**Kick-off: ride-on transplanter for leafy vegetables**

Growers who plant lettuce in greenhouses can't find crews to do it by hand. We will build a self-propelled, six-row transplanter for them. Two seated riders take plugs from nursery trays and feed the machine, which sets and firms the plants. We plan 60 machines a year.

**Fixed by the growers**
- Rows 185 mm apart; furrows 1,420 mm between centres, floors 180 mm wide
- Beds normally 150 mm high, up to 190 mm
- Trays 540 x 280 x 45 mm with 72 cells; plugs up to 33 mm square, leaves 95 mm above the rim

**Work**
- Plant spacing 180 mm, adjustable from 120 to 270 mm; depth 20 to 50 mm
- 160 plants a minute with practised riders, down to 100 for beginners
- Soil resistance of 1.2 kN over the six rows
- Two riders of 80 kg, 800 N on the footrest, 40 kg of trays, room for five trays
- Feeding points and a working tray within reach of the seats
- An eight-hour shift away from the mains; walking pace between houses, and reverse

**Limits**
- 1,900 mm wide, 1,600 mm high with seedlings, 2,500 mm long
- Turns within a swept radius of 3.3 m
- 700 kg empty

**Safety and service**
- Guarding to ISO 4254-1; a stop within each rider's reach; planting stops when a rider leaves the seat
- Parts worn by soil are changed singly, in the field, with hand tools
- Wet soil, peat dust and fertiliser, 0 to 40 °C

**Money:** factory cost of EUR 11,000.

**Shop:** we machine, fabricate, paint and assemble. Regular suppliers cover foundry work, forging, pressing, extrusion, plastics and rubber moulding, printing, gears, springs, plating, hydraulics and electronics.

**Design reasoning**

## What the bed and the riders demand

The furrows fix the track at 1,420 mm, and their 180 mm floors limit wheel width. I size for 620 kg empty, above the 558 kg group estimate, plus 200 kg of riders and trays. With three quarters on the rear wheels, each carries 820 x 0.75 / 2 x 9.81 = 3.0 kN. That share must be weighed on the first machine.

Soil pushes up with 1.2 kN. At 30 strokes a minute, six rows give 180 plants a minute; at 15 they give 90.

## Choosing the layout

| Question | Chosen | Rejected | Reason |
|---|---|---|---|
| Running gear | Rear wheels 840 x 120, steered front wheels 350 | Tracks | Skid turns tear the headland; rollers and belts cost more than bought wheels |
| Power | Petrol engine | Battery | About 1 kW for 8 h is 8 kWh; at EUR 300/kWh that is over a fifth of the cost aim, before motors |
| Planter's place | Between the axles | Behind the rear axle | A 100 mm lift at the rear axle moves the beaks only 27 mm (293 / 1,099); behind it they would move over 100 |
| Beak motion | Crank and double parallelogram | Vertical slide | A slide would drag 55 mm through the soil |
| Feed | Six meshing carousels | Cup chain | The gears need no separate timing drive |

The engine sits at the rear, riders in the middle, and feed above planter in front of their feet.

## Planting without dragging

A 40 mm crank drives an arm at 120 mm of its 390 mm length, so the beaks travel 2 x 40 x 390 / 120 = 260 mm. The parallelogram keeps them upright.

At 56 mm depth they are in the soil for 31% of a turn, while the machine advances 55 mm. They move back 2 x 40 x sin 55° = 66 mm, leaving 11 mm of drag. At 120 mm spacing this grows to 29 mm, at 270 mm to 17 mm. Whether plants stand upright at both ends of that range is still open; if tests show that they don't, the crank's throw must become adjustable.

**Torque.** Full soil force at mid-stroke would need 1,200 x 390 / 120 x 0.04 = 156 N m. It builds up only toward the bottom, where the crank's leverage is small: growing evenly over 56 mm of depth, it peaks at 156 x 0.69 x sin 30° = 54 N m, under the 120 N m rated. The engine turns 96 times per stroke; even at 50% efficiency, 26 N m gives 1,250 N m. A 5 mm shear pin therefore limits the crank to 220 N m. The 08B chain then pulls 220 / 0.0386 = 5.7 kN, about a third of its breaking load.

**Arm.** Each 8 mm S355 arm carries 600 N x 270 mm = 162 N m at the crank eye. Through the bush hole, 46 mm of width leaves a modulus of 2,700 mm³: 60 MPa at each stroke, under the 92 MPa range that a clean machine-cut edge endures (EN 1993-1-9, class 125).

A fixed cam opens the jaws in the soil and on the way up; a spring shuts them. Each stainless jaw is held by two bolts. Behind each row two sprung wheels firm the soil; ahead of the beaks a roller levels the bed.

## Feeding in step

Gears with 74 teeth of module 2.5 have a pitch diameter of 185 mm, exactly the row pitch, so neighbours mesh. A 2:1 bevel box and a 37-tooth pinion turn each four-cup carousel a quarter turn a stroke. Cups start at 59 mm bore; a 33 mm square plug is 47 mm across corners. A limiter at 6 N m protects the teeth (130 N, about 12 MPa at the root, against some 60 MPa for acetal) and re-engages in one position, keeping the timing.

## Driving, lifting and steering

**Wheels.** A bought transaxle supplies planting, transfer, reverse, differential and brake. Designing gears and castings for 60 machines would defeat the cost aim. A 10B chain, 13 to 38 teeth, runs in each trailing case. At wheel slip (3.0 kN x 0.64 x 0.42 m = 810 N m) it pulls 8.4 kN against about 22 kN breaking load. Two 6208 bearings carry each axle.

**Lift.** The cases swing on the axle tubes. Standing, each needs 3.0 kN x 0.303 m = 910 N m. A 32 mm cylinder at 120 bar pushes 9.65 kN on at least 121 mm: 1,170 N m. A flow divider keeps the sides together; lock valves hold them.

**Steering.** I allow 140 N m for both tyres, to be tested. The 25/16 cylinder pulls 3.5 kN on 64 mm at full lock: 223 N m. Angled arms and a tie rod turn the inner wheel 45°, the outer about 26.5°. Both roll true within 3.5°, so some scrub remains.

## Making sixty a year

| Pieces | Material | Process and its demands |
|---|---|---|
| Frame | S235 box tube, mainly 50 x 3 | Sawn, jig-drilled, welded; rivet nuts where the inside is closed |
| Hood, fenders, guards | DC01, 1.2 to 2 mm | Laser-cut, folded; bend reliefs and open flanges |
| Deck, feed table | S235, 4 and 3 mm | Laser-cut, folded |
| Arms, cranks, end plates | S355, 8 to 20 mm | Laser-cut flat; fits reamed afterwards |
| Hubs, bearing housings | S355 | Turned from hollow bar |
| Axles; crankshaft | C45 | Turned and milled; sawn and drilled |
| Jaws; cam | Stainless 304; 450 HB wear steel | Laser-cut; only the jaws are folded |
| Hoppers | DC01, 1 mm | Spun as plain cones |
| Carousel gears, idler | Acetal, 10 mm | Laser-cut teeth, no gear tooling |
| Carousels | PP | Moulded; flared cups release from the tool |

Only the carousels justify a mould: 360 a year would otherwise mean fitting 1,440 separate cups. Engine, transaxle, hydraulics, wheels, seats, bearings and chains are bought.

## Stops, wires and hoses

Planting needs both seat switches, both stop buttons and the planting switch closed. Opening any of them releases a one-stop clutch, which parks the beaks at the top, about 200 mm above a standard bed. Either button, an empty driver's seat in gear or the carbon monoxide sensor also stops the engine, so the beaks may then halt short of the top. The harness runs inside the left upper rail and the steering hoses inside the right, through grommets.

## Building and reaching it again

1. Weld and coat the frame; fit transaxle, chain cases and forks.
2. Fit engine, pump, belts, tank and battery.
3. Fit cam, feed table and crankshaft; hang in the bench-built beak bar.
4. Time the carousels; add covering arms, deck and wiring.
5. Close with hood, fenders, rear wheels, guards, racks, levelling roller and nose guard.

The hood lid lifts off, and screwed side guards open the planter.

## Check against the brief

| Target | Verdict |
|---|---|
| 60 a year | Processes suit it, with one moulding tool; the shop's hours per machine have to be worked out |
| Rows, furrows | Met: 185 and 1,420 mm; 120 mm wheels |
| Beds to 190 mm | Met where the bed's sides slope: two lower fork holes raise the front by up to 64 mm, but the front axle bolts reach 5 mm past the furrow's floor at 175 mm height |
| Trays, plugs | Met: six shelves for five trays, 283 mm between lips; 59 mm cups for 47 mm plug corners |
| Spacing 120 to 270 mm | Met by the gearbox range, 100 to 300; soil drag to be tested |
| Depth 20 to 50 mm | Met: about 11 to 60; set by hand, so it doesn't follow an uneven bed. At 20 mm the machine leans forward by 7°, unless the front is raised too |
| 100 to 160 plants/min | Machine gives 90 to 180; riders' pace to be tested |
| Soil force 1.2 kN | Arms and crank drive take it; jaws, cam lever and beak bar are to be tested. It also takes 0.88 kN off the front axle, so front grip is to be tested |
| Rider, foot and tray loads | To be tested |
| Reach | Cups to be tested: centres 635 mm ahead of seat centres. Trays missed: the nearest are centred 860 mm ahead, past an arm of about 700 mm, so each rider's working tray must come nearer; its new place has to be worked out so that the cups stay open to the hand |
| Eight hours off the mains | To be tested; refuelling takes minutes |
| Walking pace, reverse | Gears provided; speed to be tested |
| Width 1,900 mm | Met: 1,674 straight, under 1,700 at full lock |
| Height 1,600 mm | Met: 1,390; about 1,460 with the front raised |
| Length 2,500 mm | Met: 2,183 |
| Swept radius 3.3 m | Met: 2.95 by geometry |
| 700 kg empty | 558 to 620 estimated; to be weighed |
| ISO 4254-1 | To be assessed. The planter's swing links reach 195 mm ahead of the front guard, so a nose guard shuts them in from the front and above, and the levelling roller's hangers from the sides; from below they stay open, like the beaks, so the reach under the guards' edges must be checked against ISO 13857 before release |
| Stops, seats | Met: two buttons between the seats, each about 310 mm from its rider's seat centre; a switch in each seat |
| Wear parts | Met: each jaw and each covering wheel unbolts alone |
| Wet, dirty, 0 to 40 °C | Sealed bearings, coatings and a slotted slide sheet; to be tested |
| EUR 11,000 | Not costed: parts and shop hours must be priced before release; served by petrol power, the bought transaxle and flat-cut parts |

The petrol engine is the main compromise. Its exhaust blows into the left furrow, so houses must be ventilated, and carbon monoxide must be measured at the seats. An open vent can't be relied on for a whole shift, so a carbon monoxide sensor on the console, between the seats, earths the magneto and stops the engine at 20 ppm, the EU limit for an eight-hour average. It does the same when it has no power, so even a pull-start needs some charge in the battery. The model below doesn't have the nearer trays yet, and it can't be released without them. The track is fixed, so other furrow spacings are excluded.

design.py (build123d, millimetres) builds the pieces and their assembly, and ends with product, the parts list, where each made piece names the folder of its shop programs. Its other words: bodies: what moves as one, the first standing still; joins: how the copies of a body hold; joints: a tree, each at 0 in the pose drawn; stops: copies that meet at the end of a range; loops: pins that close a linkage; couples: gears, screws, belts and cables; followers: pushed along until they touch; rolls: how it runs on the floor; springs: their two ends; cables: drawn only; order: each copy with the way it comes from, and how far; show: about six seconds of the product at work; along: threaded on before the wire is fixed; carries: the load of its use; yearly: how many are made in a year; spec: the ratings, loads, sizes and flows of such a product; drives: what moves each axis; tools: tool points with their payload. Part 1 of 6:

FILE: design.py
"""Ride-on six-row transplanter for leafy vegetables.

x is to the riders' right, y forward from the rear panel, z up from the furrow floor. Panels and side plates keep
this datum, as body drawings do. Of a pair, copy 1 is on the left and copy 2 on the right.
"""
import math

from build123d import *


SIDES = (-1, 1)
X, Y, Z = Vector(1, 0, 0), Vector(0, 1, 0), Vector(0, 0, 1)
UP = (Align.CENTER, Align.CENTER, Align.MIN)
CLEAR = {3: 3.4, 4: 4.5, 6: 6.6, 8: 9, 10: 11, 12: 13.5}  # ISO 273 medium
RIVET_NUTS = {6: (9, 12, 15, 7), 8: (11, 14, 17, 9), 10: (13, 16, 20, 11)}  # countersunk, by thread: hole, head, length, threaded length

# Frame, welded from box tube
TUBE, TUBE_WALL, TUBE_R = 50, 3, 5
BEARER, BEARER_WALL, BEARER_R = 40, 4, 6
SLEEVE_D, SLEEVE_WALL = 14, 2.5  # welded in where bolts pass through a tube
LOW_X, LOW_Z = 455, 335
HIGH_X, HIGH_Z = 608, 715
LOW_TOP, HIGH_UNDER, HIGH_TOP = LOW_Z + TUBE / 2, HIGH_Z - TUBE / 2, HIGH_Z + TUBE / 2
LOW_IN, HIGH_IN, HIGH_OUT = LOW_X - TUBE / 2, HIGH_X - TUBE / 2, HIGH_X + TUBE / 2
SEAT_TUBE_Y, FOOT_TUBE_Y, KNEE_TUBE_Y, NOSE_TUBE_Y, RAIL_END = 545, 1110, 1300, 1855, 2080
RACK_BEARER_Y, SPARE_BEARER_Y = 1660, 2030
BEARER_TOP = HIGH_TOP + BEARER
ANGLE, ANGLE_WALL, ANGLE_LOW, ANGLE_HIGH = 50, 5, 305, 812
CORNER_W, CORNER_D, CORNER_WALL = 90, 60, 6
TRAY_T, TRAY_TOP = 4, 335
ENGINE_TRAY, FLOOR_TRAY = (-425, -165), (-20, 425)
WIRE_HOLE, WIRE_BORE, WIRE_IN_Y, WIRE_OUT_Y, WIRE_UP_Y = 32, 26, 800, 1690, 1740

# Hood
SKIN = 2
HOOD_X = HIGH_OUT + SKIN
HOOD_BOTTOM, CREASE, HOOD_TOP, SLOPE_RUN, HOOD_FRONT = 300, 820, 900, 110, 520
STRIP_X, STRIP_TOP = 540, 815
WINDOW_X, WINDOW_Z, WINDOW_R = (-542, -191), (433, 706), 14
VENT_Y, VENT_L, VENT_W, VENT_LOW, VENT_PITCH, VENTS = 205, 270, 13, 552, 28, 9
LEDGE, TONGUE_END = 30, 960
SWITCH_PLATE_X, SWITCH_PLATE_W, SWITCH_PLATE_H, KEY_X, CHOKE_X = -330, 184, 74, 35, -45
HANDLE_D, HANDLE_SPAN, HANDLE_H, HANDLE_R, HANDLE_TAP = 10, 122, 48, 16, 14
TOOLBOX, TOOLBOX_X, TOOLBOX_Y = (218, 130, 88), 430, 215
FENDER = ((250, 835), (360, 912), (680, 912), (960, 790), (1110, 590))
FENDER_IN, FENDER_OUT, FENDER_R, FENDER_CORNER = HOOD_X + SKIN, 790, 8, 50

# Deck, seats and levers
DECK_T, DECK_FRONT, DECK_HOLE, DECK_HOLE_Y = 4, 1010, (290, 130), 890
DECK_TOP = HIGH_TOP + DECK_T
SEAT_X, SEAT_Y, SEAT_W, SEAT_H = 352, 800, 356, 324
SEAT_PLUG_Y = -60  # the presence switch's plug, under each seat
BRACE_Y, BRACE_T, BRACE_LOW, SKIRT_GAP = HOOD_FRONT + DECK_T, 4, 845, 8  # the fenders' stays
CONSOLE_X, CONSOLE_Y, CONSOLE_TOP, CONSOLE_FOOT = 168, (640, 970), 900, 30
LEVER_Y, LEVER_Z, LEVER_T, LEVER_D, LEVER_ARM = 800, 820, 6, 16, 55
FRICTION_T, STALK_FROM, STALK_TO, GRIP_FROM, GRIP_L = 4, -54, 230, 184, 76
NOTCHES = ((-20, 0, 20), (-14, 0, 14, 28))  # brake on, clutch out, drive; reverse, neutral, planting, transfer
STALK_BACK, GUIDE_D, GUIDE_SPAN, LEVER_LIFT = 24, 22, (-26, 44), 8  # a lever is pulled up to shift it
LOCK_AT, LOCK_D, LOCK_L, QUADRANT_T, QUADRANT_R = Vector(-STALK_BACK, 52), 6, 28, 3, (40, 61)
RETURN_L, RETURN_FREE, RETURN_D, RETURN_WIRE, RETURN_COILS = GUIDE_SPAN[0] - STALK_FROM, 36, 20, 1.6, 4
LEVER_X = CONSOLE_X - SKIN - FRICTION_T - LEVER_T
CLEVIS_X, CLEVIS_Z, ANCHOR_Y, ANCHOR_T = LEVER_X - 3, LEVER_Z - LEVER_ARM, 860, 4  # control cables
VALVE_X, VALVE_Y, VALVE_PIVOT_Z, VALVE_PITCH, VALVE_SWING = -36, 760, 862, 40, 12
VALVE_LEVERS = ((13.5, 218), (11.5, 182))  # lean to the left, length
STOP_X, STOP_Z = 95, 845  # stop buttons on the console's front, the planting switch between them
THROTTLE_X, THROTTLE_Y = 95, 790
GAS_SENSOR_Y, GAS_NECK = 870, 16  # the carbon monoxide sensor, on the console's top
FOOT_Y, FOOT_X, FOOTBOARD_T = (1010, 1272), 480, 3

# Guards that shut the planter in
GUARD_SKIN, TOE_T, CHAIN_GUARD_L, CHAIN_GUARD_X, CHAIN_GUARD_Z = 1.2, 1.5, 320, 22, 553
SIDE_GUARD_Y, SIDE_GUARD_STEP, FRONT_GUARD_X = (1278, 1950), 1590, 495

# Rear wheels; the trailing chain cases swing them down to lift the body
WHEEL_X, WHEEL_R, WHEEL_W, LUGS = 710, 420, 120, 16
AXLE_D, AXLE_FROM, AXLE_TO, AXLE_BOLT_X, WHEEL_HUB_D, WHEEL_HUB = 40, 493, 837, 812, 55, (-55, 122)
AXLE_STEP_X, AXLE_NECK, AXLE_HEX = 622, 38, 32  # bearing and seal pass freely over the wheel's hexagon
PIVOT_Y, PIVOT_Z, LIFT, LIFT_STROKE = 980, 520, (-3, 35), (-6.5, 78.5)  # the cylinder's ends are the stops
WHEEL_Y = PIVOT_Y - 298.5  # 66 links go round with a little slack
CASE_X, CASE_T, CASE_GAP, BAND_T = 520, 8, 57, 3
CASE_MID, CASE_OUT = CASE_X + CASE_T + CASE_GAP / 2, CASE_X + 2 * CASE_T + CASE_GAP
REACH, HORN = Vector(WHEEL_Y - PIVOT_Y, WHEEL_R - PIVOT_Z), Vector(39, 124)
BAND_R, CASE_MARGIN = (69, 115), 21
HUB_L, HUB_D, HUB_FLANGE, HUB_BORE, HUB_PCD, HUB_PILOT, SPIGOT_D = 81.7, 84, 132, 66, 106, 74, 60
HOUSING_FLANGE, HOUSING_D, HOUSING_PILOT, HOUSING_PCD, PILOT_PLAY = 128, 90, 88, 108, 0.04
BEARING_D, BEARING_W, SEAL_D, SEAL_W, AXLE_SEAT = 80, 18, 56, 7, 50  # 6208-2RS and its lip seal
DOWEL_D, DOWEL_L, DOWEL_BOSS_D, NIPPLE_AT = 10, 20, 18, Vector(-60, 26)
SPLINE_ROOT, SPLINE_W, SPLINE_L = 21, 5, 35  # ISO 14, 6 x 21 x 25
RAM_Y, RAM_PIN, RAM_EYE, LUG_T, LUG_GAP = 1281, 16, 23, 8, 24
RAM_Z = PIVOT_Z + HORN.Y
CHAIN_10B, CHAIN_08B = (15.875, 10.16, 9.65, 14.7, 17.5), (12.7, 8.51, 7.75, 11.8, 15)  # ISO 606: pitch, roller, inside, height, outside
DRIVE_TEETH, AXLE_TEETH, PLANTER_TEETH = 13, 38, 19
DIVIDER, DIVIDER_X, DIVIDER_Y, DIVIDER_PITCH = (90, 100, 50), -330, 950, 24  # it gives both lift cylinders the same flow

# Engine, transaxle and pump
ENGINE_X, SHAFT_Z, GEARBOX_X, PUMP_X = -295, 468, 105, 355
ENGINE_SLIDE, PUMP_SLIDE = 20, 15  # each way: inward to fit the belt, outward to take it up
ENGINE_BELT_Y, PUMP_BELT_Y, PUMP_FACE_Y, PUMP_BRACKET_T = 480, 460, 420, 5
ENGINE_PULLEY, INPUT_PULLEY, PUMP_PULLEY, SHAFT_D, PUMP_SHAFT_D = 100, 200, 160, 25, 16
GEARBOX_W, GEARBOX_WALL, GEARBOX_TOP, OUTPUT_END = 160, 8, 700, 578
LAY_Y, LAY_Z, PTO_Y = 740, 560, 865
WORM_RATIO, LAY_RATIO, FINAL_GEARS = 30, 1.6, (40, 44, 200)  # the take-off's pinion, the idler and the differential's crown
STROKES_A_TURN, IDLER_AXIS = FINAL_GEARS[2] / FINAL_GEARS[0], (907, 619)
CLUTCH_L, CLUTCH_PLATE, CLUTCH_PILOT, CLUTCH_PCD, CLUTCH_STAY, CLUTCH_BOSS = 110, (84, 92), 40, 52, Vector(790, 520), 12  # the parking clutch, on the take-off
PIPE_D, PIPE_WALL, PIPE_X, PIPE_Y, PIPE_Z, PIPE_FLANGE_T, PIPE_BOLTS, GASKET_T = 32, 1.5, -232, 402, 155, 6, 56, 1  # the exhaust's flange, from the engine's shaft
PIPE_DROP, PIPE_BEND, PIPE_R, PIPE_END, PIPE_AIM = 305, 60, 64, 30, 235  # it blows under the hood's edge, into the furrow behind the left wheel
PIPE_STAY_X, PIPE_STAY_Z, PIPE_STAY_T = -65, -60, 4
PEDESTAL_X, CAP_T, PAD_Z, PAD_T = 380, 12, 480, 13
BATTERY, BATTERY_X, BATTERY_Y, CLEAT, CLEAT_WALL, CLEAT_L = (196, 128, 200), 110, 150, 20, 3, 100
STRAP_SPAN, STRAP_W, STRAP_FOOT = BATTERY[1] + 0.6, 40, 32
TANK, TANK_X, TANK_Y = (180, 230, 300), 325, 170
PLANT_SPACING = 2 * math.pi * WHEEL_R * DRIVE_TEETH / AXLE_TEETH / STROKES_A_TURN  # 180

# Steering
FRONT_Y, FRONT_R, FRONT_W, BEAM_Z, BEAM_X, STEER = 1780, 175, 90, 410, 750, 45  # the lock is the inner wheel's
FORK_GAP, FORK_T, CROWN_Z, CROWN_T, FRONT_AXLE_D = 110, 10, 362, 15, 20
FORK_HOLES, FORK_PITCH = 3, 32  # the lower holes raise the front for beds up to 210 high
CROWN_TOP = CROWN_Z + CROWN_T
KINGPIN_D, KINGPIN_BORE, KINGPIN_HOUSING, KINGPIN_L, KINGPIN_FLANGE, KINGPIN_TAP, KINGPIN_BEVEL = 30, 34, 42, 90, 2, 24, 7
ACKERMANN, TIE_R, CROWN_R, BUMP_X = 30, 125, (26, 15), 80  # both wheels roll true within 3.5 degrees
STEER_LEAN, STEER_R, STEER_STROKE = 9, 83, (-63.5, 36.5)  # the cylinder's own arm
STEER_PIN, STEER_PIN_L, STEER_LUG_T, EYE_PIN_L, EYE_WASHER, EYE_PLAY = 16, 20, 12, 16, 3, 0.2  # each pin's shoulder seats on the plate itself
EYE_W, STEER_EYE_W = EYE_PIN_L - EYE_PLAY, STEER_PIN_L - EYE_WASHER - EYE_PLAY
TIE_X, TIE_Y = WHEEL_X - TIE_R * math.sin(math.radians(ACKERMANN)), FRONT_Y - TIE_R * math.cos(math.radians(ACKERMANN))
STEER_X, STEER_Y = WHEEL_X + STEER_R * math.sin(math.radians(STEER_LEAN)), FRONT_Y - STEER_R * math.cos(math.radians(STEER_LEAN))
STEER_Z, TIE_Z, STEER_LENGTH, LUG_Z = CROWN_TOP + (EYE_WASHER + STEER_PIN_L) / 2, CROWN_Z - EYE_PIN_L / 2, 320, CROWN_TOP + EYE_WASHER + STEER_PIN_L
TIE_D, TIE_INSET, ROD_END_L = 18, 34, 54  # ISO 12240-4 rod ends, M12, screwed in by 20

# Feed: six meshing carousels of four cups, an idler and a pinion
ROWS, ROW_PITCH = 6, 185
ROW_X = [(k - (ROWS - 1) / 2) * ROW_PITCH for k in range(ROWS)]
MODULE, FEED_TEETH, PINION_TEETH, GEAR_T, BEVEL_RATIO = 2.5, 74, 37, 10, 2
FEED_Y, CUPS, CUP_R, CUP_D, CUP_WALL, CUP_H = 1435, 4, 52, (59, 66), 2, 92
FEED_LAG = 3 * 360 / FEED_TEETH  # a plug drops when its cup is three teeth short of the tube: so it stands with the beaks at the top
DISC_R, DISC_T, CUP_LIP = 91, 2.5, 2
FEED_X, IDLER_Y, DROP_Y = ROW_X[3], FEED_Y + ROW_PITCH, FEED_Y + CUP_R
TABLE_T, SLIDE_T, GUARD_T, GUARD_H, IDLER_GUARD_H = 3, 5, 1.5, 103, 76
TABLE_TOP = BEARER_TOP + TABLE_T
SLIDE_TOP = TABLE_TOP + SLIDE_T
CUP_Z, GEAR_Z = SLIDE_TOP + 2, SLIDE_TOP + 14  # the teeth run clear of the peat
LIMITER_SPAN, LIMITER_PILOT, LIMITER_PCD = (-4, 46), 30, 46
DROP_D, DROP_WALL, DROP_L, DROP_HOLE = 70, 2, 108, 64

# Planter: a crank works the upper arm of a double parallelogram
CRANK_Y, CRANK_Z, THROW = IDLER_Y + MODULE * (FEED_TEETH + PINION_TEETH) / 2, 610, 40
ARM_L, ARM_CRANK, ARM_GAP, SWING_L, SWING_AT = 390, 120, 100, 200, ((60, 30), (140, 30))
PLATE_X, PLATE_T, LINK_T, CRANK_T, BUSH_FLANGE, LINK_PLAY = 537, 10, 8, 20, 1.5, 0.25
PLATE_OUT = PLATE_X + PLATE_T
LINK_X, SWING_X = PLATE_OUT + LINK_PLAY + BUSH_FLANGE, PLATE_X - LINK_PLAY - BUSH_FLANGE - LINK_T
PIN_D, BUSH_D, HANGER_X, FLANGE_BOLTS, CROSS_PIN, SHEAR_PIN = 12, 16, 480, 70, 8, 5  # the shear pin lets go at 220 N m
MIDDLE_HANGER_X = -72  # its bearing takes the chain's pull, beside the sprocket
BELL = Vector(CRANK_Y + math.sqrt(ARM_CRANK ** 2 - THROW ** 2), CRANK_Z)
CRANK_PIN = Vector(CRANK_Y, CRANK_Z + THROW)
ARM_TIP = BELL + (CRANK_PIN - BELL) * ARM_L / ARM_CRANK
JAW_Z, JAW_SHAFT_Y, JAW_SHAFT_D, JAW_BUSH_D, JAW_BUSH_RIM = 500, 45, 20, 23, 30  # flanged bushes to ISO 3547
JAW_HUB_D, END_WASHER_D, END_WASHER_T = 40, 25, 1.5
JAW_L, JAW_T, JAW_LEAN, JAW_FOLD, JAW_BACK, JAW_RELIEF, JAW_OPEN = 165, 2, 11, 62, (19, 4), 25, 10.5
JAW_TOP, HOLDER_T, JAW_BOLTS, JAW_SQUARE = 14, 5, (38, 62), 5.5  # from the jaw's upper edge; square holes for DIN 603 M5
BAR_Z, BAR_W, BAR_H, BAR_T, BAR_HOLE = JAW_Z + 26, 110, 30, 3, 70
HOPPER_R, HOPPER_H, HOPPER_T = (33, 65), 124, 1
HOPPER_Z = BAR_Z + BAR_T - HOPPER_H * (BAR_HOLE / 2 - HOPPER_R[0]) / (HOPPER_R[1] - HOPPER_R[0])  # the cone seats in the bar's hole
SECTOR_X, SECTOR_T, TAIL, HOOK_HOLE = 393, 10, 50, 6
SADDLE_X, SADDLE_T, SADDLE_H, SADDLE_BOLT_Y = (-370, 0, 370), 20, BAR_Z - JAW_Z, 22
SPRING_L, SPRING_FREE, SPRING_D, SPRING_WIRE, SPRING_COILS = 120, 100, 20, 2.5, 27  # lengths inside the hooks
ROLLER_AT, ROLLER_R, CAM_T, CAM_LEVER_T, CAM_SPACER = Vector(-37, 70), 11, 10, 15, 6
ROLLER_STUD, ROLLER_STUD_L, ROLLER_THREAD_L = 10, 23, 12  # KR22, M10 x 1
STAY_D, STAY_Y, STAY_Z = 40, KNEE_TUBE_Y, 420  # the cam's stay spans its post from wall to wall
CAM_LAW = ((175, 0), (185, 0.25), (195, 0.55), (205, 0.83), (215, 1), (235, 1), (255, 1), (275, 1), (295, 1), (305, 0.9), (315, 0.65), (325, 0.33), (335, 0))  # crank angle, opening

# Covering wheels and levelling roller
COVER_Z, COVER_REACH, COVER_T, COVER_W, COVER_PLAY, COVER_FLOAT = 287, Vector(-200, 0).rotate(Axis.Z, 57), 3, 62, 0.7, 46  # 130 mm of float
COVER_HALF = COVER_W / 2 + COVER_PLAY + COVER_T
PRESS_R, PRESS_W, PRESS_PIN_L, TORSION_D, TORSION_WIRE, TORSION_L, COVER_PIN_L = 55, 24.4, 25, 26, 4, 44, 70
LEVELLER_Y, LEVELLER_Z, LEVELLER_REACH, LEVELLER_FLOAT = 2070, 480, Vector(-190, -315), 19
LEVELLER_X, LEVELLER_R, LEVELLER_SHAFT_D, LEVELLER_PEG, LEVELLER_T = 505, 45, 20, 70, 8
NOSE_GUARD_Y, NOSE_GUARD_LOW, NOSE_GUARD_FLANGE = 2123, 392, 40  # just ahead of the roller's hangers

# Racks and control box
RACK, RACK_WALL, RACK_R, FOOT_L, FOOT_T = 30, 2, 3, 100, 6
RACK_SLEEVE_D, RACK_SLEEVE_WALL = 10, 1.5
SHELF_X, SHELF_L, SHELF_W, SHELF_LIP, SHELF_T = 465, 519, 286, 34, 1.5
SHELF_END_LIP = 15  # it stands under the tray's rim, against the outer cells
LOW_SHELF_Z, TOP_SHELF_Z, TOP_SHELF_Y, TOP_SHELF_RISE = 1030, 1226, 1795, 2.5
OUTER_POST_X, INNER_POST_X, LOW_ARM_L, TOP_ARM_L = 540, 270, 430, 335
TRAY, CELLS, CELL_PITCH, PLUG_H, SEEDLING_H = (540, 280, 45), (12, 6), 44, 33, 95
SHELF_BOLTS, SHELF_BOLT_Y = (INNER_POST_X - SHELF_X, SHELF_X - INNER_POST_X), 2 * CELL_PITCH  # their heads lie between the cells
BOX_W, BOX_Y, BOX_Z, BOX_H, BOX_T, BOX_LIP, LID_GAP = 380, (1575, 1775), 927, 246, 1.5, 36, 2.6
STAND_X, STAND_Y, STAND_T = 215, (1565, 1800), 3
BOARD, BOARD_T, BOARD_HOLES, STANDOFF_H = (120, 80), 1.6, (108, 68), 10
BOX_MID = (BOX_Y[0] + BOX_Y[1]) / 2


def site(point, way, across=None):
    """A place whose z points along way: the head's side of a screw, or the axis of a round piece."""
    way = Vector(way)
    return Location(Plane(point, across or (Y if abs(way.X) > 0.9 else X), way))


def polar(r, degrees):
    return Vector(r, 0).rotate(Axis.Z, degrees)


def heading(v):
    return math.degrees(math.atan2(v.Y, v.X))


def side_view(x, v):
    """The point at x whose y and z are the two parts of v."""
    return Vector(x, v.X, v.Y)


def plate_x(s, x, t):
    """Where a plate that spans x to x + t on the right starts on side s."""
    return x if s > 0 else -x - t


def behind(sites, depth):
    """The same sites seen from the far face, for nuts."""
    return [at * Pos(0, 0, -depth) * Rot(180, 0, 0) for at in sites]


def raised(sites, height):
    return [at * Pos(0, 0, height) for at in sites]


def left(sites):
    return sites[:len(sites) // 2]


def right(sites):
    return sites[len(sites) // 2:]


# Places of sub-assemblies
SLOPE = math.degrees(math.atan2(HOOD_TOP - CREASE, SLOPE_RUN))
SWITCH_PLATE_AT = Pos(SWITCH_PLATE_X, 0, CREASE) * Rot(SLOPE, 0, 0) * Pos(0, 78, 0)
HANDLES = [*(Pos(s * 207, 170, HOOD_TOP) for s in SIDES), *(Pos(s * 708, 520, FENDER[1][1]) * Rot(0, 0, -s * 48) for s in SIDES)]
SEATS = [Pos(s * SEAT_X, SEAT_Y, DECK_TOP) for s in SIDES]
STALKS = [Pos(s * (LEVER_X - GUIDE_D / 2), LEVER_Y - STALK_BACK, LEVER_Z) for s in SIDES]
LOCK_PINS = [site((s * (CONSOLE_X - SKIN - 0.5 - LOCK_L), LEVER_Y + LOCK_AT.X, LEVER_Z + LOCK_AT.Y), s * X) for s in SIDES]
VALVE_AT = Pos(VALVE_X, VALVE_Y, DECK_TOP)
VALVE_PIVOTS = [Pos(VALVE_X + s * VALVE_PITCH / 2, VALVE_Y, VALVE_PIVOT_Z) for s in SIDES]
STOPS = [site((s * STOP_X, CONSOLE_Y[1], STOP_Z), Y) for s in SIDES]
GAS_SENSOR_AT = Pos(0, GAS_SENSOR_Y, CONSOLE_TOP)
PLANT_SWITCH_AT, THROTTLE_AT, DIVIDER_AT = site((0, CONSOLE_Y[1], STOP_Z), Y), Pos(THROTTLE_X, THROTTLE_Y, CONSOLE_TOP), Pos(DIVIDER_X, DIVIDER_Y, HIGH_TOP)
CHAIN_GUARDS = [Pos(0, KNEE_TUBE_Y + TUBE / 2 - CHAIN_GUARD_L / 2, 0) * Rot(0, 0, a) for a in (180, 0)]
CASE_LINE = side_view(0, REACH).normalized()
DRIVE_SPROCKETS = [site((s * CASE_MID, PIVOT_Y, PIVOT_Z), s * X, -CASE_LINE) for s in SIDES]
AXLE_SPROCKETS = [site((s * CASE_MID, WHEEL_Y, WHEEL_R), s * X, CASE_LINE) for s in SIDES]
AXLES = [site((s * AXLE_FROM, WHEEL_Y, WHEEL_R), s * X, CASE_LINE) for s in SIDES]
WHEELS = [site((s * WHEEL_X, WHEEL_Y, WHEEL_R), s * X, CASE_LINE) for s in SIDES]
HUBS = [site((s * CASE_X, PIVOT_Y, PIVOT_Z), -s * X) for s in SIDES]
HOUSINGS = [site((s * x, WHEEL_Y, WHEEL_R), s * way * X) for s in SIDES for x, way in ((CASE_X, -1), (CASE_OUT, 1))]
RAMS = [site((s * CASE_MID, RAM_Y, RAM_Z), X, -Y) for s in SIDES]
RAM_LENGTH = RAM_Y - PIVOT_Y - HORN.X
BAND_TURN = math.degrees(math.acos((BAND_R[0] - BAND_R[1]) / REACH.length))  # from the case's middle line to the normal of a straight run
SLACK_WAY = polar(1, heading(REACH) + BAND_TURN)
SLACK_AT = REACH / 2 + SLACK_WAY * sum(BAND_R) / 2  # on the band, under the chain's slack run
ADJUSTERS = [site(side_view(s * CASE_MID, SLACK_AT) + (0, PIVOT_Y, PIVOT_Z), side_view(0, SLACK_WAY)) for s in SIDES]
DOWEL_POINTS = [REACH + polar(BAND_R[1] + DOWEL_BOSS_D / 2, heading(REACH) + a) for a in (-90, 90)]
DOWELS = [site(side_view(s * CASE_X, p) + (0, PIVOT_Y, PIVOT_Z), s * X) for s in SIDES for p in DOWEL_POINTS]
NIPPLES = [site(side_view(s * CASE_OUT, NIPPLE_AT) + (0, PIVOT_Y, PIVOT_Z), s * X) for s in SIDES]
ENGINE_AT, PUMP_AT = Pos(ENGINE_X, 0, SHAFT_Z), site((PUMP_X, PUMP_FACE_Y, SHAFT_Z), Y)
STARTER_AT, PIPE_AT = ENGINE_AT * site((0, 95, 0), -Y), ENGINE_AT * Pos(PIPE_X, PIPE_Y, PIPE_Z)
PULLEYS = [site((x, y, SHAFT_Z), Y) for x, y in ((ENGINE_X, ENGINE_BELT_Y), (GEARBOX_X, PUMP_BELT_Y), (PUMP_X, PUMP_BELT_Y))]
PTO_SPROCKET_AT, CRANK_SPROCKET_AT = site((0, PTO_Y, CRANK_Z), -X, -Y), site((0, CRANK_Y, CRANK_Z), -X, Y)
KINGPINS = [Pos(s * WHEEL_X, FRONT_Y, CROWN_Z) for s in SIDES]
FRONT_WHEELS = [site((s * WHEEL_X, FRONT_Y, FRONT_R), s * X) for s in SIDES]
ROD_ENDS = [site((s * TIE_X, TIE_Y, TIE_Z), Z, -s * X) for s in SIDES]
STEER_RAM_AT = site((STEER_X - STEER_LENGTH, STEER_Y, STEER_Z), Z)
FLANGE_UNITS = [*(site((s * (HANGER_X + PLATE_T), CRANK_Y, CRANK_Z), s * X) for s in SIDES), site((MIDDLE_HANGER_X + PLATE_T, CRANK_Y, CRANK_Z), X)]
BEVEL_AT = Pos(FEED_X, CRANK_Y, CRANK_Z)
LOWER = Vector(0, -ARM_GAP)
SWING_TOPS = [BELL + Vector(p) for p in SWING_AT]
SWING_FEET = [p - Vector(0, SWING_L) for p in SWING_TOPS]
ARM_PINS = [site(side_view(s * PLATE_OUT, p), s * X) for s in SIDES for p in (BELL, CRANK_PIN, ARM_TIP, BELL + LOWER, ARM_TIP + LOWER)]
SWING_PINS = [site(side_view(s * PLATE_X, p), -s * X) for s in SIDES for pair in zip(SWING_FEET, SWING_TOPS) for p in pair]
BEAK_AT = Pos(0, DROP_Y, JAW_Z)
JAW_BUSHES = [site((s * PLATE_OUT, DROP_Y + f * JAW_SHAFT_Y, JAW_Z), s * X) for s in SIDES for f in SIDES]
JAWS = [BEAK_AT * Pos(x, 0, 0) * Rot(0, 0, a) for a in (0, 180) for x in ROW_X]
JAW_DOWN = side_view(0, polar(1, JAW_LEAN - 90))
JAW_PLANE = Plane(Vector(0, -JAW_SHAFT_Y, 0) + X.cross(JAW_DOWN) * JAW_SHAFT_D / 2 - JAW_DOWN * JAW_TOP, X, X.cross(JAW_DOWN))  # a jaw's back, which lies on its shaft
CAM_LEVER_AT = Pos(PLATE_OUT + 2 + CAM_SPACER, DROP_Y - JAW_SHAFT_Y, JAW_Z)
FOLLOWER_AT = CAM_LEVER_AT * site(side_view(CAM_LEVER_T, ROLLER_AT), X)
CAROUSELS = [Pos(x, FEED_Y, CUP_Z) * Rot(0, 0, SIDES[k % 2] * FEED_LAG) for k, x in enumerate(ROW_X)]  # from above, the leftmost turns anticlockwise
FEED_GEARS = [at * Pos(0, 0, GEAR_Z - CUP_Z) * Rot(0, 0, 90 * (k % 2)) for k, at in enumerate(CAROUSELS)]  # a quarter turn puts a gap where a tooth was
PINION_AT = Pos(FEED_X, CRANK_Y, GEAR_Z) * Rot(0, 0, -90)
COVER_UNITS = [Pos(x, KNEE_TUBE_Y, COVER_Z) for x in ROW_X]
PRESS_WHEELS = [unit * site(side_view(s * COVER_W / 2, COVER_REACH), s * X) for unit in COVER_UNITS for s in SIDES]
LEVELLER_AT = Pos(0, LEVELLER_Y, LEVELLER_Z)
LEVELLER_ROLLER_AT = LEVELLER_AT * site(side_view(0, LEVELLER_REACH), X)
TOP_FRAMES = [Pos(s * INNER_POST_X, TOP_SHELF_Y, TOP_SHELF_Z) * Rot(0, -s * TOP_SHELF_RISE, 0) for s in SIDES]
SHELVES = [*(Pos(s * SHELF_X, SPARE_BEARER_Y, BEARER_TOP) for s in SIDES), *(Pos(s * SHELF_X, RACK_BEARER_Y, LOW_SHELF_Z) for s in SIDES),
           *(at * Pos(s * (SHELF_X - INNER_POST_X), 0, 0) for s, at in zip(SIDES, TOP_FRAMES))]
TRAYS = raised(SHELVES, SHELF_T)[1:]  # the left spare shelf is empty
RACK_FEET = [*(Pos(s * OUTER_POST_X, RACK_BEARER_Y, BEARER_TOP) for s in SIDES), *(Pos(s * INNER_POST_X, NOSE_TUBE_Y, HIGH_TOP) for s in SIDES)]
BOX_TOP = BOX_Z + BOX_H
LATCHES = [site((0, y + f * BOX_T, BOX_TOP - BOX_LIP), f * Y, -f * X) for f, y in zip(SIDES, BOX_Y)]
BOARD_AT = Pos(-60, BOX_MID, BOX_Z + BOX_T + STANDOFF_H)
GLAND_AT = site((-60, BOX_Y[1] + BOX_T, BOX_Z + 28), Y)
GROMMETS = [site((-HIGH_IN, WIRE_IN_Y, HIGH_Z), X), site((-HIGH_X, WIRE_UP_Y, HIGH_TOP), Z), site((HIGH_IN, WIRE_IN_Y, HIGH_Z), -X), site((HIGH_X, WIRE_OUT_Y, HIGH_UNDER), -Z)]
TENSIONER_AT = Pos(0, RACK_BEARER_Y, HIGH_TOP)
SADDLES = [BEAK_AT * Pos(x, 0, 0) * Rot(a, 0, 0) for a in (0, 180) for x in SADDLE_X]
POSTS = [Vector(BATTERY_X + s * 75, BATTERY_Y + 35, TRAY_TOP + BATTERY[2] + 18) for s in SIDES]

# Screws: each site lies on the face that bears the head or its washer. Those without a locking nut go in with threadlocker.
PANEL_SCREWS = [site((x, 0, z), -Y) for z in (ANGLE_LOW + 17, ANGLE_HIGH - 17) for x in (-470, 0, 470)]
STRIP_SCREWS = [site((s * 565, -SKIN, z), -Y) for s in SIDES for z in (ANGLE_LOW + 17, 768)]
SIDE_SCREWS = [site((s * HOOD_X, 36, z), s * X) for s in SIDES for z in (360, 565, 780)]
FENDER_SCREWS = [site((s * FENDER_IN, y, HIGH_Z), s * X) for s in SIDES for y in (480, 700, 920)]
BRACE_BOLTS = [site((s * x, BRACE_Y + BRACE_T, z), Y) for s in SIDES for x, z in ((560, 860), (612, 805))]
PLATE_SCREWS = [SWITCH_PLATE_AT * Pos(s * (SWITCH_PLATE_W / 2 - 10), 0, SKIN) for s in SIDES]
HANDLE_SCREWS = [at * site((s * HANDLE_SPAN / 2, 0, -SKIN), -Z) for at in HANDLES for s in SIDES]
TOOLBOX_SCREWS = [site((TOOLBOX_X + s * 70, TOOLBOX_Y, HOOD_TOP - SKIN), -Z) for s in SIDES]
DECK_SCREWS = [site((s * HIGH_X, y, DECK_TOP), Z) for s in SIDES for y in (600, 950)]
SEAT_SCREWS = [at * site((i * 100, j * 110, -DECK_T), -Z) for at in SEATS for i in SIDES for j in SIDES]
CONSOLE_SCREWS = [site((s * 120, y + f * 17, DECK_TOP + SKIN), Z) for s in SIDES for f, y in zip(SIDES, CONSOLE_Y)]
LEVER_BOLTS = [site((s * CONSOLE_X, LEVER_Y, LEVER_Z), s * X) for s in SIDES]
VALVE_SCREWS = [VALVE_AT * site((0, j * 30, -DECK_T), -Z) for j in SIDES]
DIVIDER_SCREWS = [DIVIDER_AT * Pos(i * 30, 22, DECK_T) for i in SIDES]
FOOT_SCREWS = [site((s * LOW_X, y, LOW_TOP + FOOTBOARD_T), Z) for s in SIDES for y in (1050, 1235)]
CHAIN_GUARD_SCREWS = [site((i * 8, KNEE_TUBE_Y + j * 11, HIGH_UNDER - SKIN), -Z) for i in SIDES for j in SIDES]
SIDE_GUARD_SCREWS = [site((s * (HIGH_OUT + GUARD_SKIN), y, HIGH_Z), s * X) for s in SIDES for y in (1320, 1540, 1915)]
GUARD_FOOT_SCREWS = [Pos(s * HIGH_X, FRONT_Y, BEAM_Z + TUBE / 2 + GUARD_SKIN) for s in SIDES]
FRONT_GUARD_SCREWS = [site((s * 380, y + TUBE / 2 + GUARD_SKIN, z), Y) for y, z in ((NOSE_TUBE_Y, HIGH_Z), (FRONT_Y, BEAM_Z)) for s in SIDES]
PAD_SCREWS = [site((s * PEDESTAL_X, PIVOT_Y + j * 45, PAD_Z + PAD_T), Z) for s in SIDES for j in SIDES]
NOSE_BOLTS = [site((GEARBOX_X + s * 62, SEAT_TUBE_Y, LOW_TOP + 12), Z) for s in SIDES]
HUB_SCREWS = [at * Pos(polar(HUB_PCD / 2, 60 * k)) * Pos(0, 0, 12) for at in HUBS for k in range(6)]
HOUSING_SCREWS = [at * Pos(polar(HOUSING_PCD / 2, 45 + 90 * k)) * Pos(0, 0, 10) for at in HOUSINGS for k in range(4)]
CASE_POINTS = [*(REACH + polar(BAND_R[1] + 9, heading(REACH) + a) for a in (-75, 0, 75)), *(polar(BAND_R[0] + 9, heading(REACH) + a) for a in (120, 240))]
CASE_SCREWS = [site(side_view(s * CASE_OUT, p) + (0, PIVOT_Y, PIVOT_Z), s * X) for s in SIDES for p in CASE_POINTS]
HORN_PINS = [site((s * (CASE_X + CASE_T), PIVOT_Y + HORN.X, RAM_Z), s * X) for s in SIDES]
RAM_PINS = [site((s * (CASE_MID - LUG_GAP / 2 - LUG_T), RAM_Y, RAM_Z), s * X) for s in SIDES]
WHEEL_BOLTS = [at * site((WHEEL_HUB_D / 2, 0, AXLE_BOLT_X - WHEEL_X), X) for at in WHEELS]
ENGINE_SCREWS = [site((ENGINE_X + i * 90, y, TRAY_TOP - TRAY_T), -Z) for i in SIDES for y in (240, 350)]
COVER_SCREWS = [*(STARTER_AT * Pos(polar(99, a) + Z * 4) for a in (50, 130, 230, 310)), ENGINE_AT * site((-120, 105, -33), -Y), ENGINE_AT * site((-108, 63, 188), -Y)]  # starter, shroud and tank
PIPE_SCREWS = [*(PIPE_AT * site((0, j * PIPE_BOLTS / 2, -GASKET_T - PIPE_FLANGE_T), -Z) for j in SIDES), ENGINE_AT * site((PIPE_STAY_X, PIPE_Y + PIPE_STAY_T / 2, PIPE_STAY_Z), Y)]
SPROCKET_HALF = 0.93 * CHAIN_08B[2] / 2
CLUTCH_SCREWS = [PTO_SPROCKET_AT * site(polar(CLUTCH_PCD / 2, 30 + 60 * k) - Z * SPROCKET_HALF, -Z) for k in range(6)]
CLUTCH_STAY_SCREW = site(side_view(-CLUTCH_PLATE[1], CLUTCH_STAY), -X)
BRACKET_SCREWS = [site((PUMP_X + i * 30, 315, TRAY_TOP + PUMP_BRACKET_T), Z) for i in SIDES]
PUMP_SCREWS = [PUMP_AT * site((i * 41, 0, -12), -Z) for i in SIDES]
TANK_SCREWS = [site((TANK_X + i * 60, TANK_Y + j * 85, TRAY_TOP - TRAY_T), -Z) for i in SIDES for j in SIDES]
STRAP_SCREWS = [site((BATTERY_X, BATTERY_Y + j * (BATTERY[1] / 2 + 20), TRAY_TOP + SKIN), Z) for j in SIDES]
FLANGE_SCREWS = [at * Pos(i * FLANGE_BOLTS / 2, j * FLANGE_BOLTS / 2, 14) for at in FLANGE_UNITS for i in SIDES for j in SIDES]
GRUB_SCREWS = [at * Rot(0, 0, a) * site((0, SHAFT_D / 2 + 5, 31), Y) for at in FLANGE_UNITS for a in (-60, 60)]
BAR_BOLTS = [site((s * PLATE_OUT, DROP_Y + j * 22, BAR_Z + 18), s * X) for s in SIDES for j in SIDES]
SADDLE_BOLTS = [site((x, DROP_Y + j * SADDLE_BOLT_Y, BAR_Z + BAR_T), Z) for x in SADDLE_X for j in SIDES]
JAW_SCREWS = [at * Location(JAW_PLANE) * Pos(0, y, JAW_T) for at in JAWS for y in JAW_BOLTS]
CAM_SCREWS = [site((HIGH_IN - CAM_T, y, HIGH_Z), -X) for y in (1345, 1370, 1395)]
STAY_SCREW = site((HIGH_IN, STAY_Y, STAY_Z), X)
TENSIONER_SCREWS = [TENSIONER_AT * site((s * 26, 0, -4), -Z) for s in SIDES]
TABLE_SCREWS = [*(site((x, KNEE_TUBE_Y - TUBE / 2 - TABLE_T, HIGH_Z + 4), -Y) for x in (-480, -160, 160, 480)), *(site((s * 400, RACK_BEARER_Y, TABLE_TOP), Z) for s in SIDES)]
BEVEL_SCREWS = [site((FEED_X + i * 30, CRANK_Y + j * 30, TABLE_TOP), Z) for i in SIDES for j in SIDES]
LIMITER_SCREWS = [PINION_AT * site(polar(LIMITER_PCD / 2, 45 + 90 * k), -Z) for k in range(4)]
GUARD_SCREWS = [site((x, FEED_Y + j * 115, TABLE_TOP + GUARD_T), Z) for x in (-370, 370) for j in SIDES]
STAND_SCREWS = [site((s * (STAND_X + 19), y, TABLE_TOP + STAND_T), Z) for s in SIDES for y in (1600, 1770)]
BOX_SCREWS = [site((i * 150, BOX_MID + j * 70, BOX_Z + BOX_T), Z) for i in SIDES for j in SIDES]
BOARD_SCREWS = [BOARD_AT * Pos(i * BOARD_HOLES[0] / 2, j * BOARD_HOLES[1] / 2, BOARD_T) for i in SIDES for j in SIDES]
LATCH_RIVETS = [at * Pos(i * 30, -52, 2.5) for at in LATCHES for i in SIDES]
CATCH_Z = LID_GAP + BOX_T
CATCH_RIVETS = [at * Pos(i * 30, 16, CATCH_Z + 2.5) for at in LATCHES for i in SIDES]
RACK_BOLTS = [at * Pos(i * 36, 0, FOOT_T) for at in RACK_FEET for i in SIDES]
SHELF_SCREWS = [*(at * Pos(x, 0, SHELF_T) for at in SHELVES[:4] for x in SHELF_BOLTS),
                *(at * Pos(s * SHELF_BOLTS[0], j * SHELF_BOLT_Y, SHELF_T) for s, at in zip(SIDES, SHELVES[4:]) for j in SIDES)]
LIP_BOLTS = [at * site((s * x, -SHELF_W / 2 - RACK, 12), -Y) for s, at in zip(SIDES, TOP_FRAMES) for x in (55, 235)]
LEVELLER_BOLTS = [site((s * (HIGH_OUT + LEVELLER_T), y, HIGH_Z), s * X) for s in SIDES for y in (1975, 2055)]
LEVELLER_PEGS = [site((s * (HIGH_OUT - 1), LEVELLER_Y, LEVELLER_Z + LEVELLER_PEG), s * X) for s in SIDES]
NOSE_GUARD_SCREWS = [*(site((s * (HIGH_OUT + LEVELLER_T + GUARD_SKIN), LEVELLER_Y + 35, LEVELLER_Z + z), s * X) for s in SIDES for z in (-10, 220)),
                     *(site((s * 400, SPARE_BEARER_Y, HIGH_TOP - GUARD_SKIN), -Z) for s in SIDES)]

# Rivet nuts give the screws a full thread in tube, angle and sheet; by the copy that holds them, and by thread
RIVETED = {
    **{f"Lower rail-{k}": {6: half(raised(FOOT_SCREWS, -FOOTBOARD_T))} for k, half in ((1, left), (2, right))},
    **{f"Upper rail {hand}-1": {6: half(raised(FENDER_SCREWS, -2 * SKIN)) + half(raised(DECK_SCREWS, -DECK_T)) + half(raised(SIDE_GUARD_SCREWS, -GUARD_SKIN)) + more}
       for hand, half, more in (("left", left, []), ("right", right, raised(CAM_SCREWS, -CAM_T)))},
    **{f"Rear angle-{k}": {8: half(raised(PANEL_SCREWS, -SKIN))} for k, half in ((1, left), (2, right))},
    **{f"Corner post {hand}-1": {8: half(raised(SIDE_SCREWS, -SKIN)), 10: half(raised(STRIP_SCREWS, -2 * SKIN))} for hand, half in (("left", left), ("right", right))},
    "Knee cross tube-1": {6: raised(TABLE_SCREWS[:4], -TABLE_T) + raised(CHAIN_GUARD_SCREWS, -SKIN)},
    "Nose cross tube-1": {6: raised(FRONT_GUARD_SCREWS[:2], -GUARD_SKIN)},
    "Front beam-1": {6: raised(FRONT_GUARD_SCREWS[2:] + GUARD_FOOT_SCREWS, -GUARD_SKIN)},
    "Rack bearer-1": {6: raised(TABLE_SCREWS[4:], -TABLE_T) + raised(TENSIONER_SCREWS, -4), 8: raised(RACK_BOLTS[:4], -FOOT_T)},
    "Spare bearer-1": {6: raised(SHELF_SCREWS[:4], -SHELF_T) + raised(NOSE_GUARD_SCREWS[4:], -GUARD_SKIN)},
    "Floor tray-1": {6: raised(STRAP_SCREWS, -SKIN), 8: raised(BRACKET_SCREWS, -PUMP_BRACKET_T)},
    "Pump bracket-1": {8: raised(PUMP_SCREWS, -12)},
    "Deck-1": {6: raised(CONSOLE_SCREWS, -SKIN)},
    "Feed table-1": {6: raised(GUARD_SCREWS, -GUARD_T) + raised(STAND_SCREWS, -STAND_T)},
    "Box stand-1": {6: raised(BOX_SCREWS, -BOX_T)},
}


# Features that many pieces share

def outline(*corners):
    """A polygon; a corner with a third number is rounded to that radius."""
    with BuildSketch(mode=Mode.PRIVATE) as sketch:
        Polygon(*[tuple(c)[:2] for c in corners], align=None)
        for c in corners:
            if isinstance(c, tuple) and len(c) > 2:
                fillet(sketch.vertices().sort_by_distance((*c[:2], 0))[0], c[2])
    return sketch.sketch


def wrap(*circles):
    """The shape that a band takes round circles (centre, radius), given anticlockwise."""
    ring = [(Vector(c), r) for c, r in circles]
    normals = [heading(b - a) - math.degrees(math.acos((r - q) / (b - a).length)) for (a, r), (b, q) in zip(ring, ring[1:] + ring[:1])]
    edges = []
    for k, (centre, r) in enumerate(ring):
        come, go = normals[k - 1], normals[k]
        following, q = ring[(k + 1) % len(ring)]
        edges.append(Edge.make_three_point_arc(*(centre + polar(r, come + f * ((go - come) % 360)) for f in (0, 0.5, 1))))
        edges.append(Edge.make_line(centre + polar(r, go), following + polar(q, go)))
    return Face(Wire(edges))


def folded(points, t, r=None):
    """The section of a folded sheet: points follow one face, the metal lies to their left, r is the inside radius."""
    r, points = r or t, [Vector(p) for p in points]
    ways = [(b - a).normalized() for a, b in zip(points, points[1:])]
    near, far = [tuple(points[0])[:2]], [tuple(points[0] + Z.cross(ways[0]) * t)[:2]]
    for p, a, b in zip(points[1:], ways, ways[1:]):
        inward = a.cross(b).Z > 0
        q = p + Z.cross(a + b) * t / (1 + a.dot(b))
        near.append((p.X, p.Y, r + t * inward))
        far.append((q.X, q.Y, r + t * (not inward)))
    return outline(*near, points[-1], points[-1] + Z.cross(ways[-1]) * t, *far[::-1])


def bend(wall, a, b, angle, t):
    """Adds a bend of radius t along the edge a to b (metal on its left) of the wall that lies on that plane.
    Gives the next wall's plane: its origin in the middle of the edge, y outward, x from b to a."""
    a, b = wall.from_local_coords(Vector(a)), wall.from_local_coords(Vector(b))
    along = (b - a).normalized()
    axis = Axis(a + wall.z_dir * (2 * t if angle > 0 else -t), along * (-1 if angle > 0 else 1))
    edge = Face(Wire.make_polygon([a, b, b + wall.z_dir * t, a + wall.z_dir * t]))
    add(Solid.revolve(edge, abs(angle), axis))
    middle = Vector(Vertex((a + b) / 2).rotate(axis, abs(angle)))
    return Plane(middle, -along, wall.z_dir.rotate(Axis((0, 0, 0), axis.direction), abs(angle)))


def flange(wall, a, b, angle, t, height, corner=4):
    """Adds a bend and a plain flange of that outside height."""
    plane, half = bend(wall, a, b, angle, t), (Vector(b) - Vector(a)).length / 2
    extrude(plane * outline((-half, 0), (half, 0), (half, height - 2 * t, corner), (-half, height - 2 * t, corner)), t, dir=plane.z_dir)
    return plane


def plate(shape, t, x=0, mode=Mode.ADD):
    """Adds a plate from x to x + t whose outline is drawn in y and z."""
    extrude(Plane.YZ.offset(x) * shape, t, dir=X, mode=mode)


def holes(sites, d, depth, origin=Location()):
    with Locations(*[origin.inverse() * at * Pos(0, 0, -depth) for at in sites]):
        Cylinder(d / 2, depth + 1, align=UP, mode=Mode.SUBTRACT)


def nut_holes(copy, origin=Location()):
    """The countersunk holes for that copy's rivet nuts."""
    for d, sites in RIVETED[copy].items():
        with Locations(*[origin.inverse() * at for at in sites]):
            CounterSinkHole(RIVET_NUTS[d][0] / 2, RIVET_NUTS[d][1] / 2, 7, 90)


def pierce(points, d, depth=200):
    """Holes along x at points given in y and z."""
    holes([site(side_view(depth / 2, Vector(p)), X) for p in points], d, depth)


def turn(*profile, mode=Mode.ADD):
    """Revolves a profile of (radius, z) about z."""
    revolve(Plane.XZ * outline(*profile), Axis.Z, mode=mode)


def rod(a, b, d, mode=Mode.ADD):
    a, b = Vector(a), Vector(b)
    add(Solid.make_cylinder(d / 2, (b - a).length, Plane(a, z_dir=b - a)), mode=mode)


def block(a, b, r=0, mode=Mode.ADD):
    """A box between two corners, all its edges rounded to r."""
    box = Solid.make_box(*(Vector(b) - Vector(a)), Plane(a))
    add(box.fillet(r, box.edges()) if r else box, mode=mode)


def tube(way, start, end, size=TUBE, wall=TUBE_WALL, r=TUBE_R):
    """Adds box tube along an axis through the origin."""
    with BuildSketch(mode=Mode.PRIVATE) as section:
        RectangleRounded(size, size, r)
        RectangleRounded(size - 2 * wall, size - 2 * wall, r - wall, mode=Mode.SUBTRACT)
    extrude(site(way * start, way) * section.sketch, end - start, dir=way)


def gear(teeth, backlash=0.5):
    """Involute spur teeth of MODULE and 20 degrees, with a tooth on +x."""
    pitch = MODULE * teeth / 2
    base, root, tip = pitch * math.cos(math.radians(20)), pitch - 1.25 * MODULE, pitch + MODULE
    involute = lambda r: math.tan(math.acos(base / r)) - math.acos(base / r)
    half = lambda r: math.degrees((math.pi * MODULE / 2 - backlash) / (2 * pitch) + involute(pitch) - involute(max(r, base)))
    edges = []
    for k in range(teeth):
        a, radii = 360 * k / teeth, (root, pitch, tip)
        edges += [Edge.make_three_point_arc(*(polar(r, a - half(r)) for r in radii)), Edge.make_line(polar(tip, a - half(tip)), polar(tip, a + half(tip))),
                  Edge.make_three_point_arc(*(polar(r, a + half(r)) for r in radii[::-1])), Edge.make_line(polar(root, a + half(root)), polar(root, a + 360 / teeth - half(root)))]
    return Face(Wire(edges))


KEYS = {16: (5, 3, 2.3), 25: (8, 4, 3.3), 50: (14, 5.5, 3.8)}  # DIN 6885 A by shaft: width, depth in the shaft, depth in the hub
KEY_L, PULLEY_KEY_Z, AXLE_KEY_L, CLUTCH_KEY_L, CLUTCH_KEY_Z, LIMITER_KEY_Z = 25, -12, 56, 63, 52, 22


def key_site(at, d, z):
    """The floor of the keyway under a hub that stands at that place."""
    return at * site((d / 2 - KEYS[d][1], 0, z), X, Z)


def key_seat(at, d, z, length=KEY_L):
    with BuildSketch(mode=Mode.PRIVATE) as seat:
        SlotOverall(length, KEYS[d][0])
    extrude(key_site(at, d, z) * seat.sketch, 10, mode=Mode.SUBTRACT)

def keyed_bore(d, keyways=1):
    """A finished bore with a keyway on +x; a second one lies opposite."""
    Cylinder(d / 2, 300, mode=Mode.SUBTRACT)
    block(((1 - keyways) * (d / 2 + KEYS[d][2]), -KEYS[d][0] / 2, -150), (d / 2 + KEYS[d][2], KEYS[d][0] / 2, 150), mode=Mode.SUBTRACT)


def set_screw_hole(hub, z):
    rod((0, 0, z), (0, hub / 2 + 1, z), 6, Mode.SUBTRACT)


def splines(play):
    """The section of the transaxle's output ends, with a spline on +y."""
    with BuildSketch(mode=Mode.PRIVATE) as section:
        with PolarLocations(0, 3, 90, 180):
            Rectangle(2 * SHAFT_D, SPLINE_W + play)
        Circle((SHAFT_D + play) / 2, mode=Mode.INTERSECT)
        Circle((SPLINE_ROOT + play) / 2)
    return section.sketch


def hexagon(across):
    """With a flat toward +x."""
    with BuildSketch(mode=Mode.PRIVATE) as section:
        RegularPolygon(across / 2, 6, major_radius=False, rotation=30)
    return section.sketch


def mirrored(part):
    with BuildPart() as other:
        add(part)
        mirror(about=Plane.YZ, mode=Mode.REPLACE)
    return other.part


# Frame

RAIL_START = SKIN + CORNER_D
REAR_ANGLES = [Pos(0, SKIN, ANGLE_LOW), Pos(0, SKIN, ANGLE_HIGH) * Rot(0, 180, 0)]


def make_lower_rail():
    with BuildPart() as rail:
        tube(Y, SKIN + ANGLE_WALL, KNEE_TUBE_Y + TUBE / 2)
        nut_holes("Lower rail-2", Pos(LOW_X, 0, LOW_Z))
    return rail.part


def upper_rail(s, hand, half):
    origin = Pos(s * HIGH_X, 0, HIGH_Z)
    with BuildPart() as rail:
        tube(Y, RAIL_START, RAIL_END)
        nut_holes(f"Upper rail {hand}-1", origin)
        holes(half(LEVELLER_BOLTS), SLEEVE_D + 0.1, 60, origin)
        holes(half(GROMMETS), WIRE_HOLE, 6, origin)  # the harness runs inside the left rail, the steering hoses inside the right
    return rail.part


def make_upper_rail_left():
    return upper_rail(-1, "left", left)


def make_upper_rail_right():
    return upper_rail(1, "right", right)


def make_lower_cross_tube():
    with BuildPart() as cross:
        tube(X, -LOW_IN, LOW_IN)
    return cross.part


def make_gearbox_cross_tube():
    with BuildPart() as cross:
        tube(X, -LOW_IN, LOW_IN)
        holes(NOSE_BOLTS, SLEEVE_D + 0.1, 70, Pos(0, SEAT_TUBE_Y, LOW_Z))
    return cross.part


def make_post():
    with BuildPart() as post:
        tube(Z, 0, HIGH_UNDER - LOW_TOP)
    return post.part


def make_seat_cross_tube():
    with BuildPart() as cross:
        tube(X, -HIGH_IN, HIGH_IN)
    return cross.part


def make_knee_cross_tube():
    with BuildPart() as cross:
        tube(X, -HIGH_IN, HIGH_IN)
        nut_holes("Knee cross tube-1", Pos(0, KNEE_TUBE_Y, HIGH_Z))
    return cross.part


def make_nose_cross_tube():
    with BuildPart() as cross:
        tube(X, -HIGH_IN, HIGH_IN)
        holes(RACK_BOLTS[4:], SLEEVE_D + 0.1, 60, Pos(0, NOSE_TUBE_Y, HIGH_Z))
        nut_holes("Nose cross tube-1", Pos(0, NOSE_TUBE_Y, HIGH_Z))
    return cross.part


def make_bolt_sleeve():
    with BuildPart() as sleeve:
        Cylinder(SLEEVE_D / 2, TUBE, align=UP)
        Cylinder(SLEEVE_D / 2 - SLEEVE_WALL, TUBE, align=UP, mode=Mode.SUBTRACT)
    return sleeve.part


def make_rack_bearer():
    with BuildPart() as bearer:
        tube(X, -HIGH_OUT, HIGH_OUT, BEARER, BEARER_WALL, BEARER_R)
        nut_holes("Rack bearer-1", Pos(0, RACK_BEARER_Y, BEARER_TOP - BEARER / 2))
    return bearer.part


def make_spare_bearer():
    with BuildPart() as bearer:
        half = SHELF_X + SHELF_BOLTS[1] + 20
        tube(X, -half, half, BEARER, BEARER_WALL, BEARER_R)
        nut_holes("Spare bearer-1", Pos(0, SPARE_BEARER_Y, BEARER_TOP - BEARER / 2))
    return bearer.part


def make_rear_angle():
    with BuildPart() as angle:
        plate(outline((0, 0), (ANGLE, 0), (ANGLE, ANGLE_WALL), (ANGLE_WALL, ANGLE_WALL), (ANGLE_WALL, ANGLE), (0, ANGLE)), 2 * (HIGH_OUT - CORNER_W), CORNER_W - HIGH_OUT)
        nut_holes("Rear angle-1", REAR_ANGLES[0])
    return angle.part


def make_corner_post_right():
    with BuildPart() as post:
        extrude(outline((0, 0), (0, CORNER_D), (-CORNER_WALL, CORNER_D), (-CORNER_WALL, CORNER_WALL), (-CORNER_W, CORNER_WALL), (-CORNER_W, 0)), ANGLE_HIGH - ANGLE_LOW)
        nut_holes("Corner post right-1", Pos(HIGH_OUT, SKIN, ANGLE_LOW))
    return post.part


def make_corner_post_left():
    return mirrored(make_corner_post_right())


def tray(span):
    """Adds a channel that lies in the rear angle and butts against the gearbox cross tube."""
    foot = ANGLE_LOW + ANGLE_WALL
    section = folded([(span[1], foot), (span[1], TRAY_TOP), (span[0], TRAY_TOP), (span[0], foot)], TRAY_T)
    extrude(Pos(0, SKIN + ANGLE_WALL + 8, 0) * (Plane.XZ * section), SEAT_TUBE_Y - TUBE / 2 - SKIN - ANGLE_WALL - 8, dir=Y)


def make_engine_tray():
    with BuildPart() as part:
        tray(ENGINE_TRAY)
        with BuildSketch(Plane.XY.offset(TRAY_TOP)):
            with Locations(*[tuple(at.position)[:2] for at in ENGINE_SCREWS]):
                SlotCenterToCenter(2 * ENGINE_SLIDE, CLEAR[10])  # the engine slides to tighten its belt
        extrude(amount=-TRAY_T, mode=Mode.SUBTRACT)
    return part.part
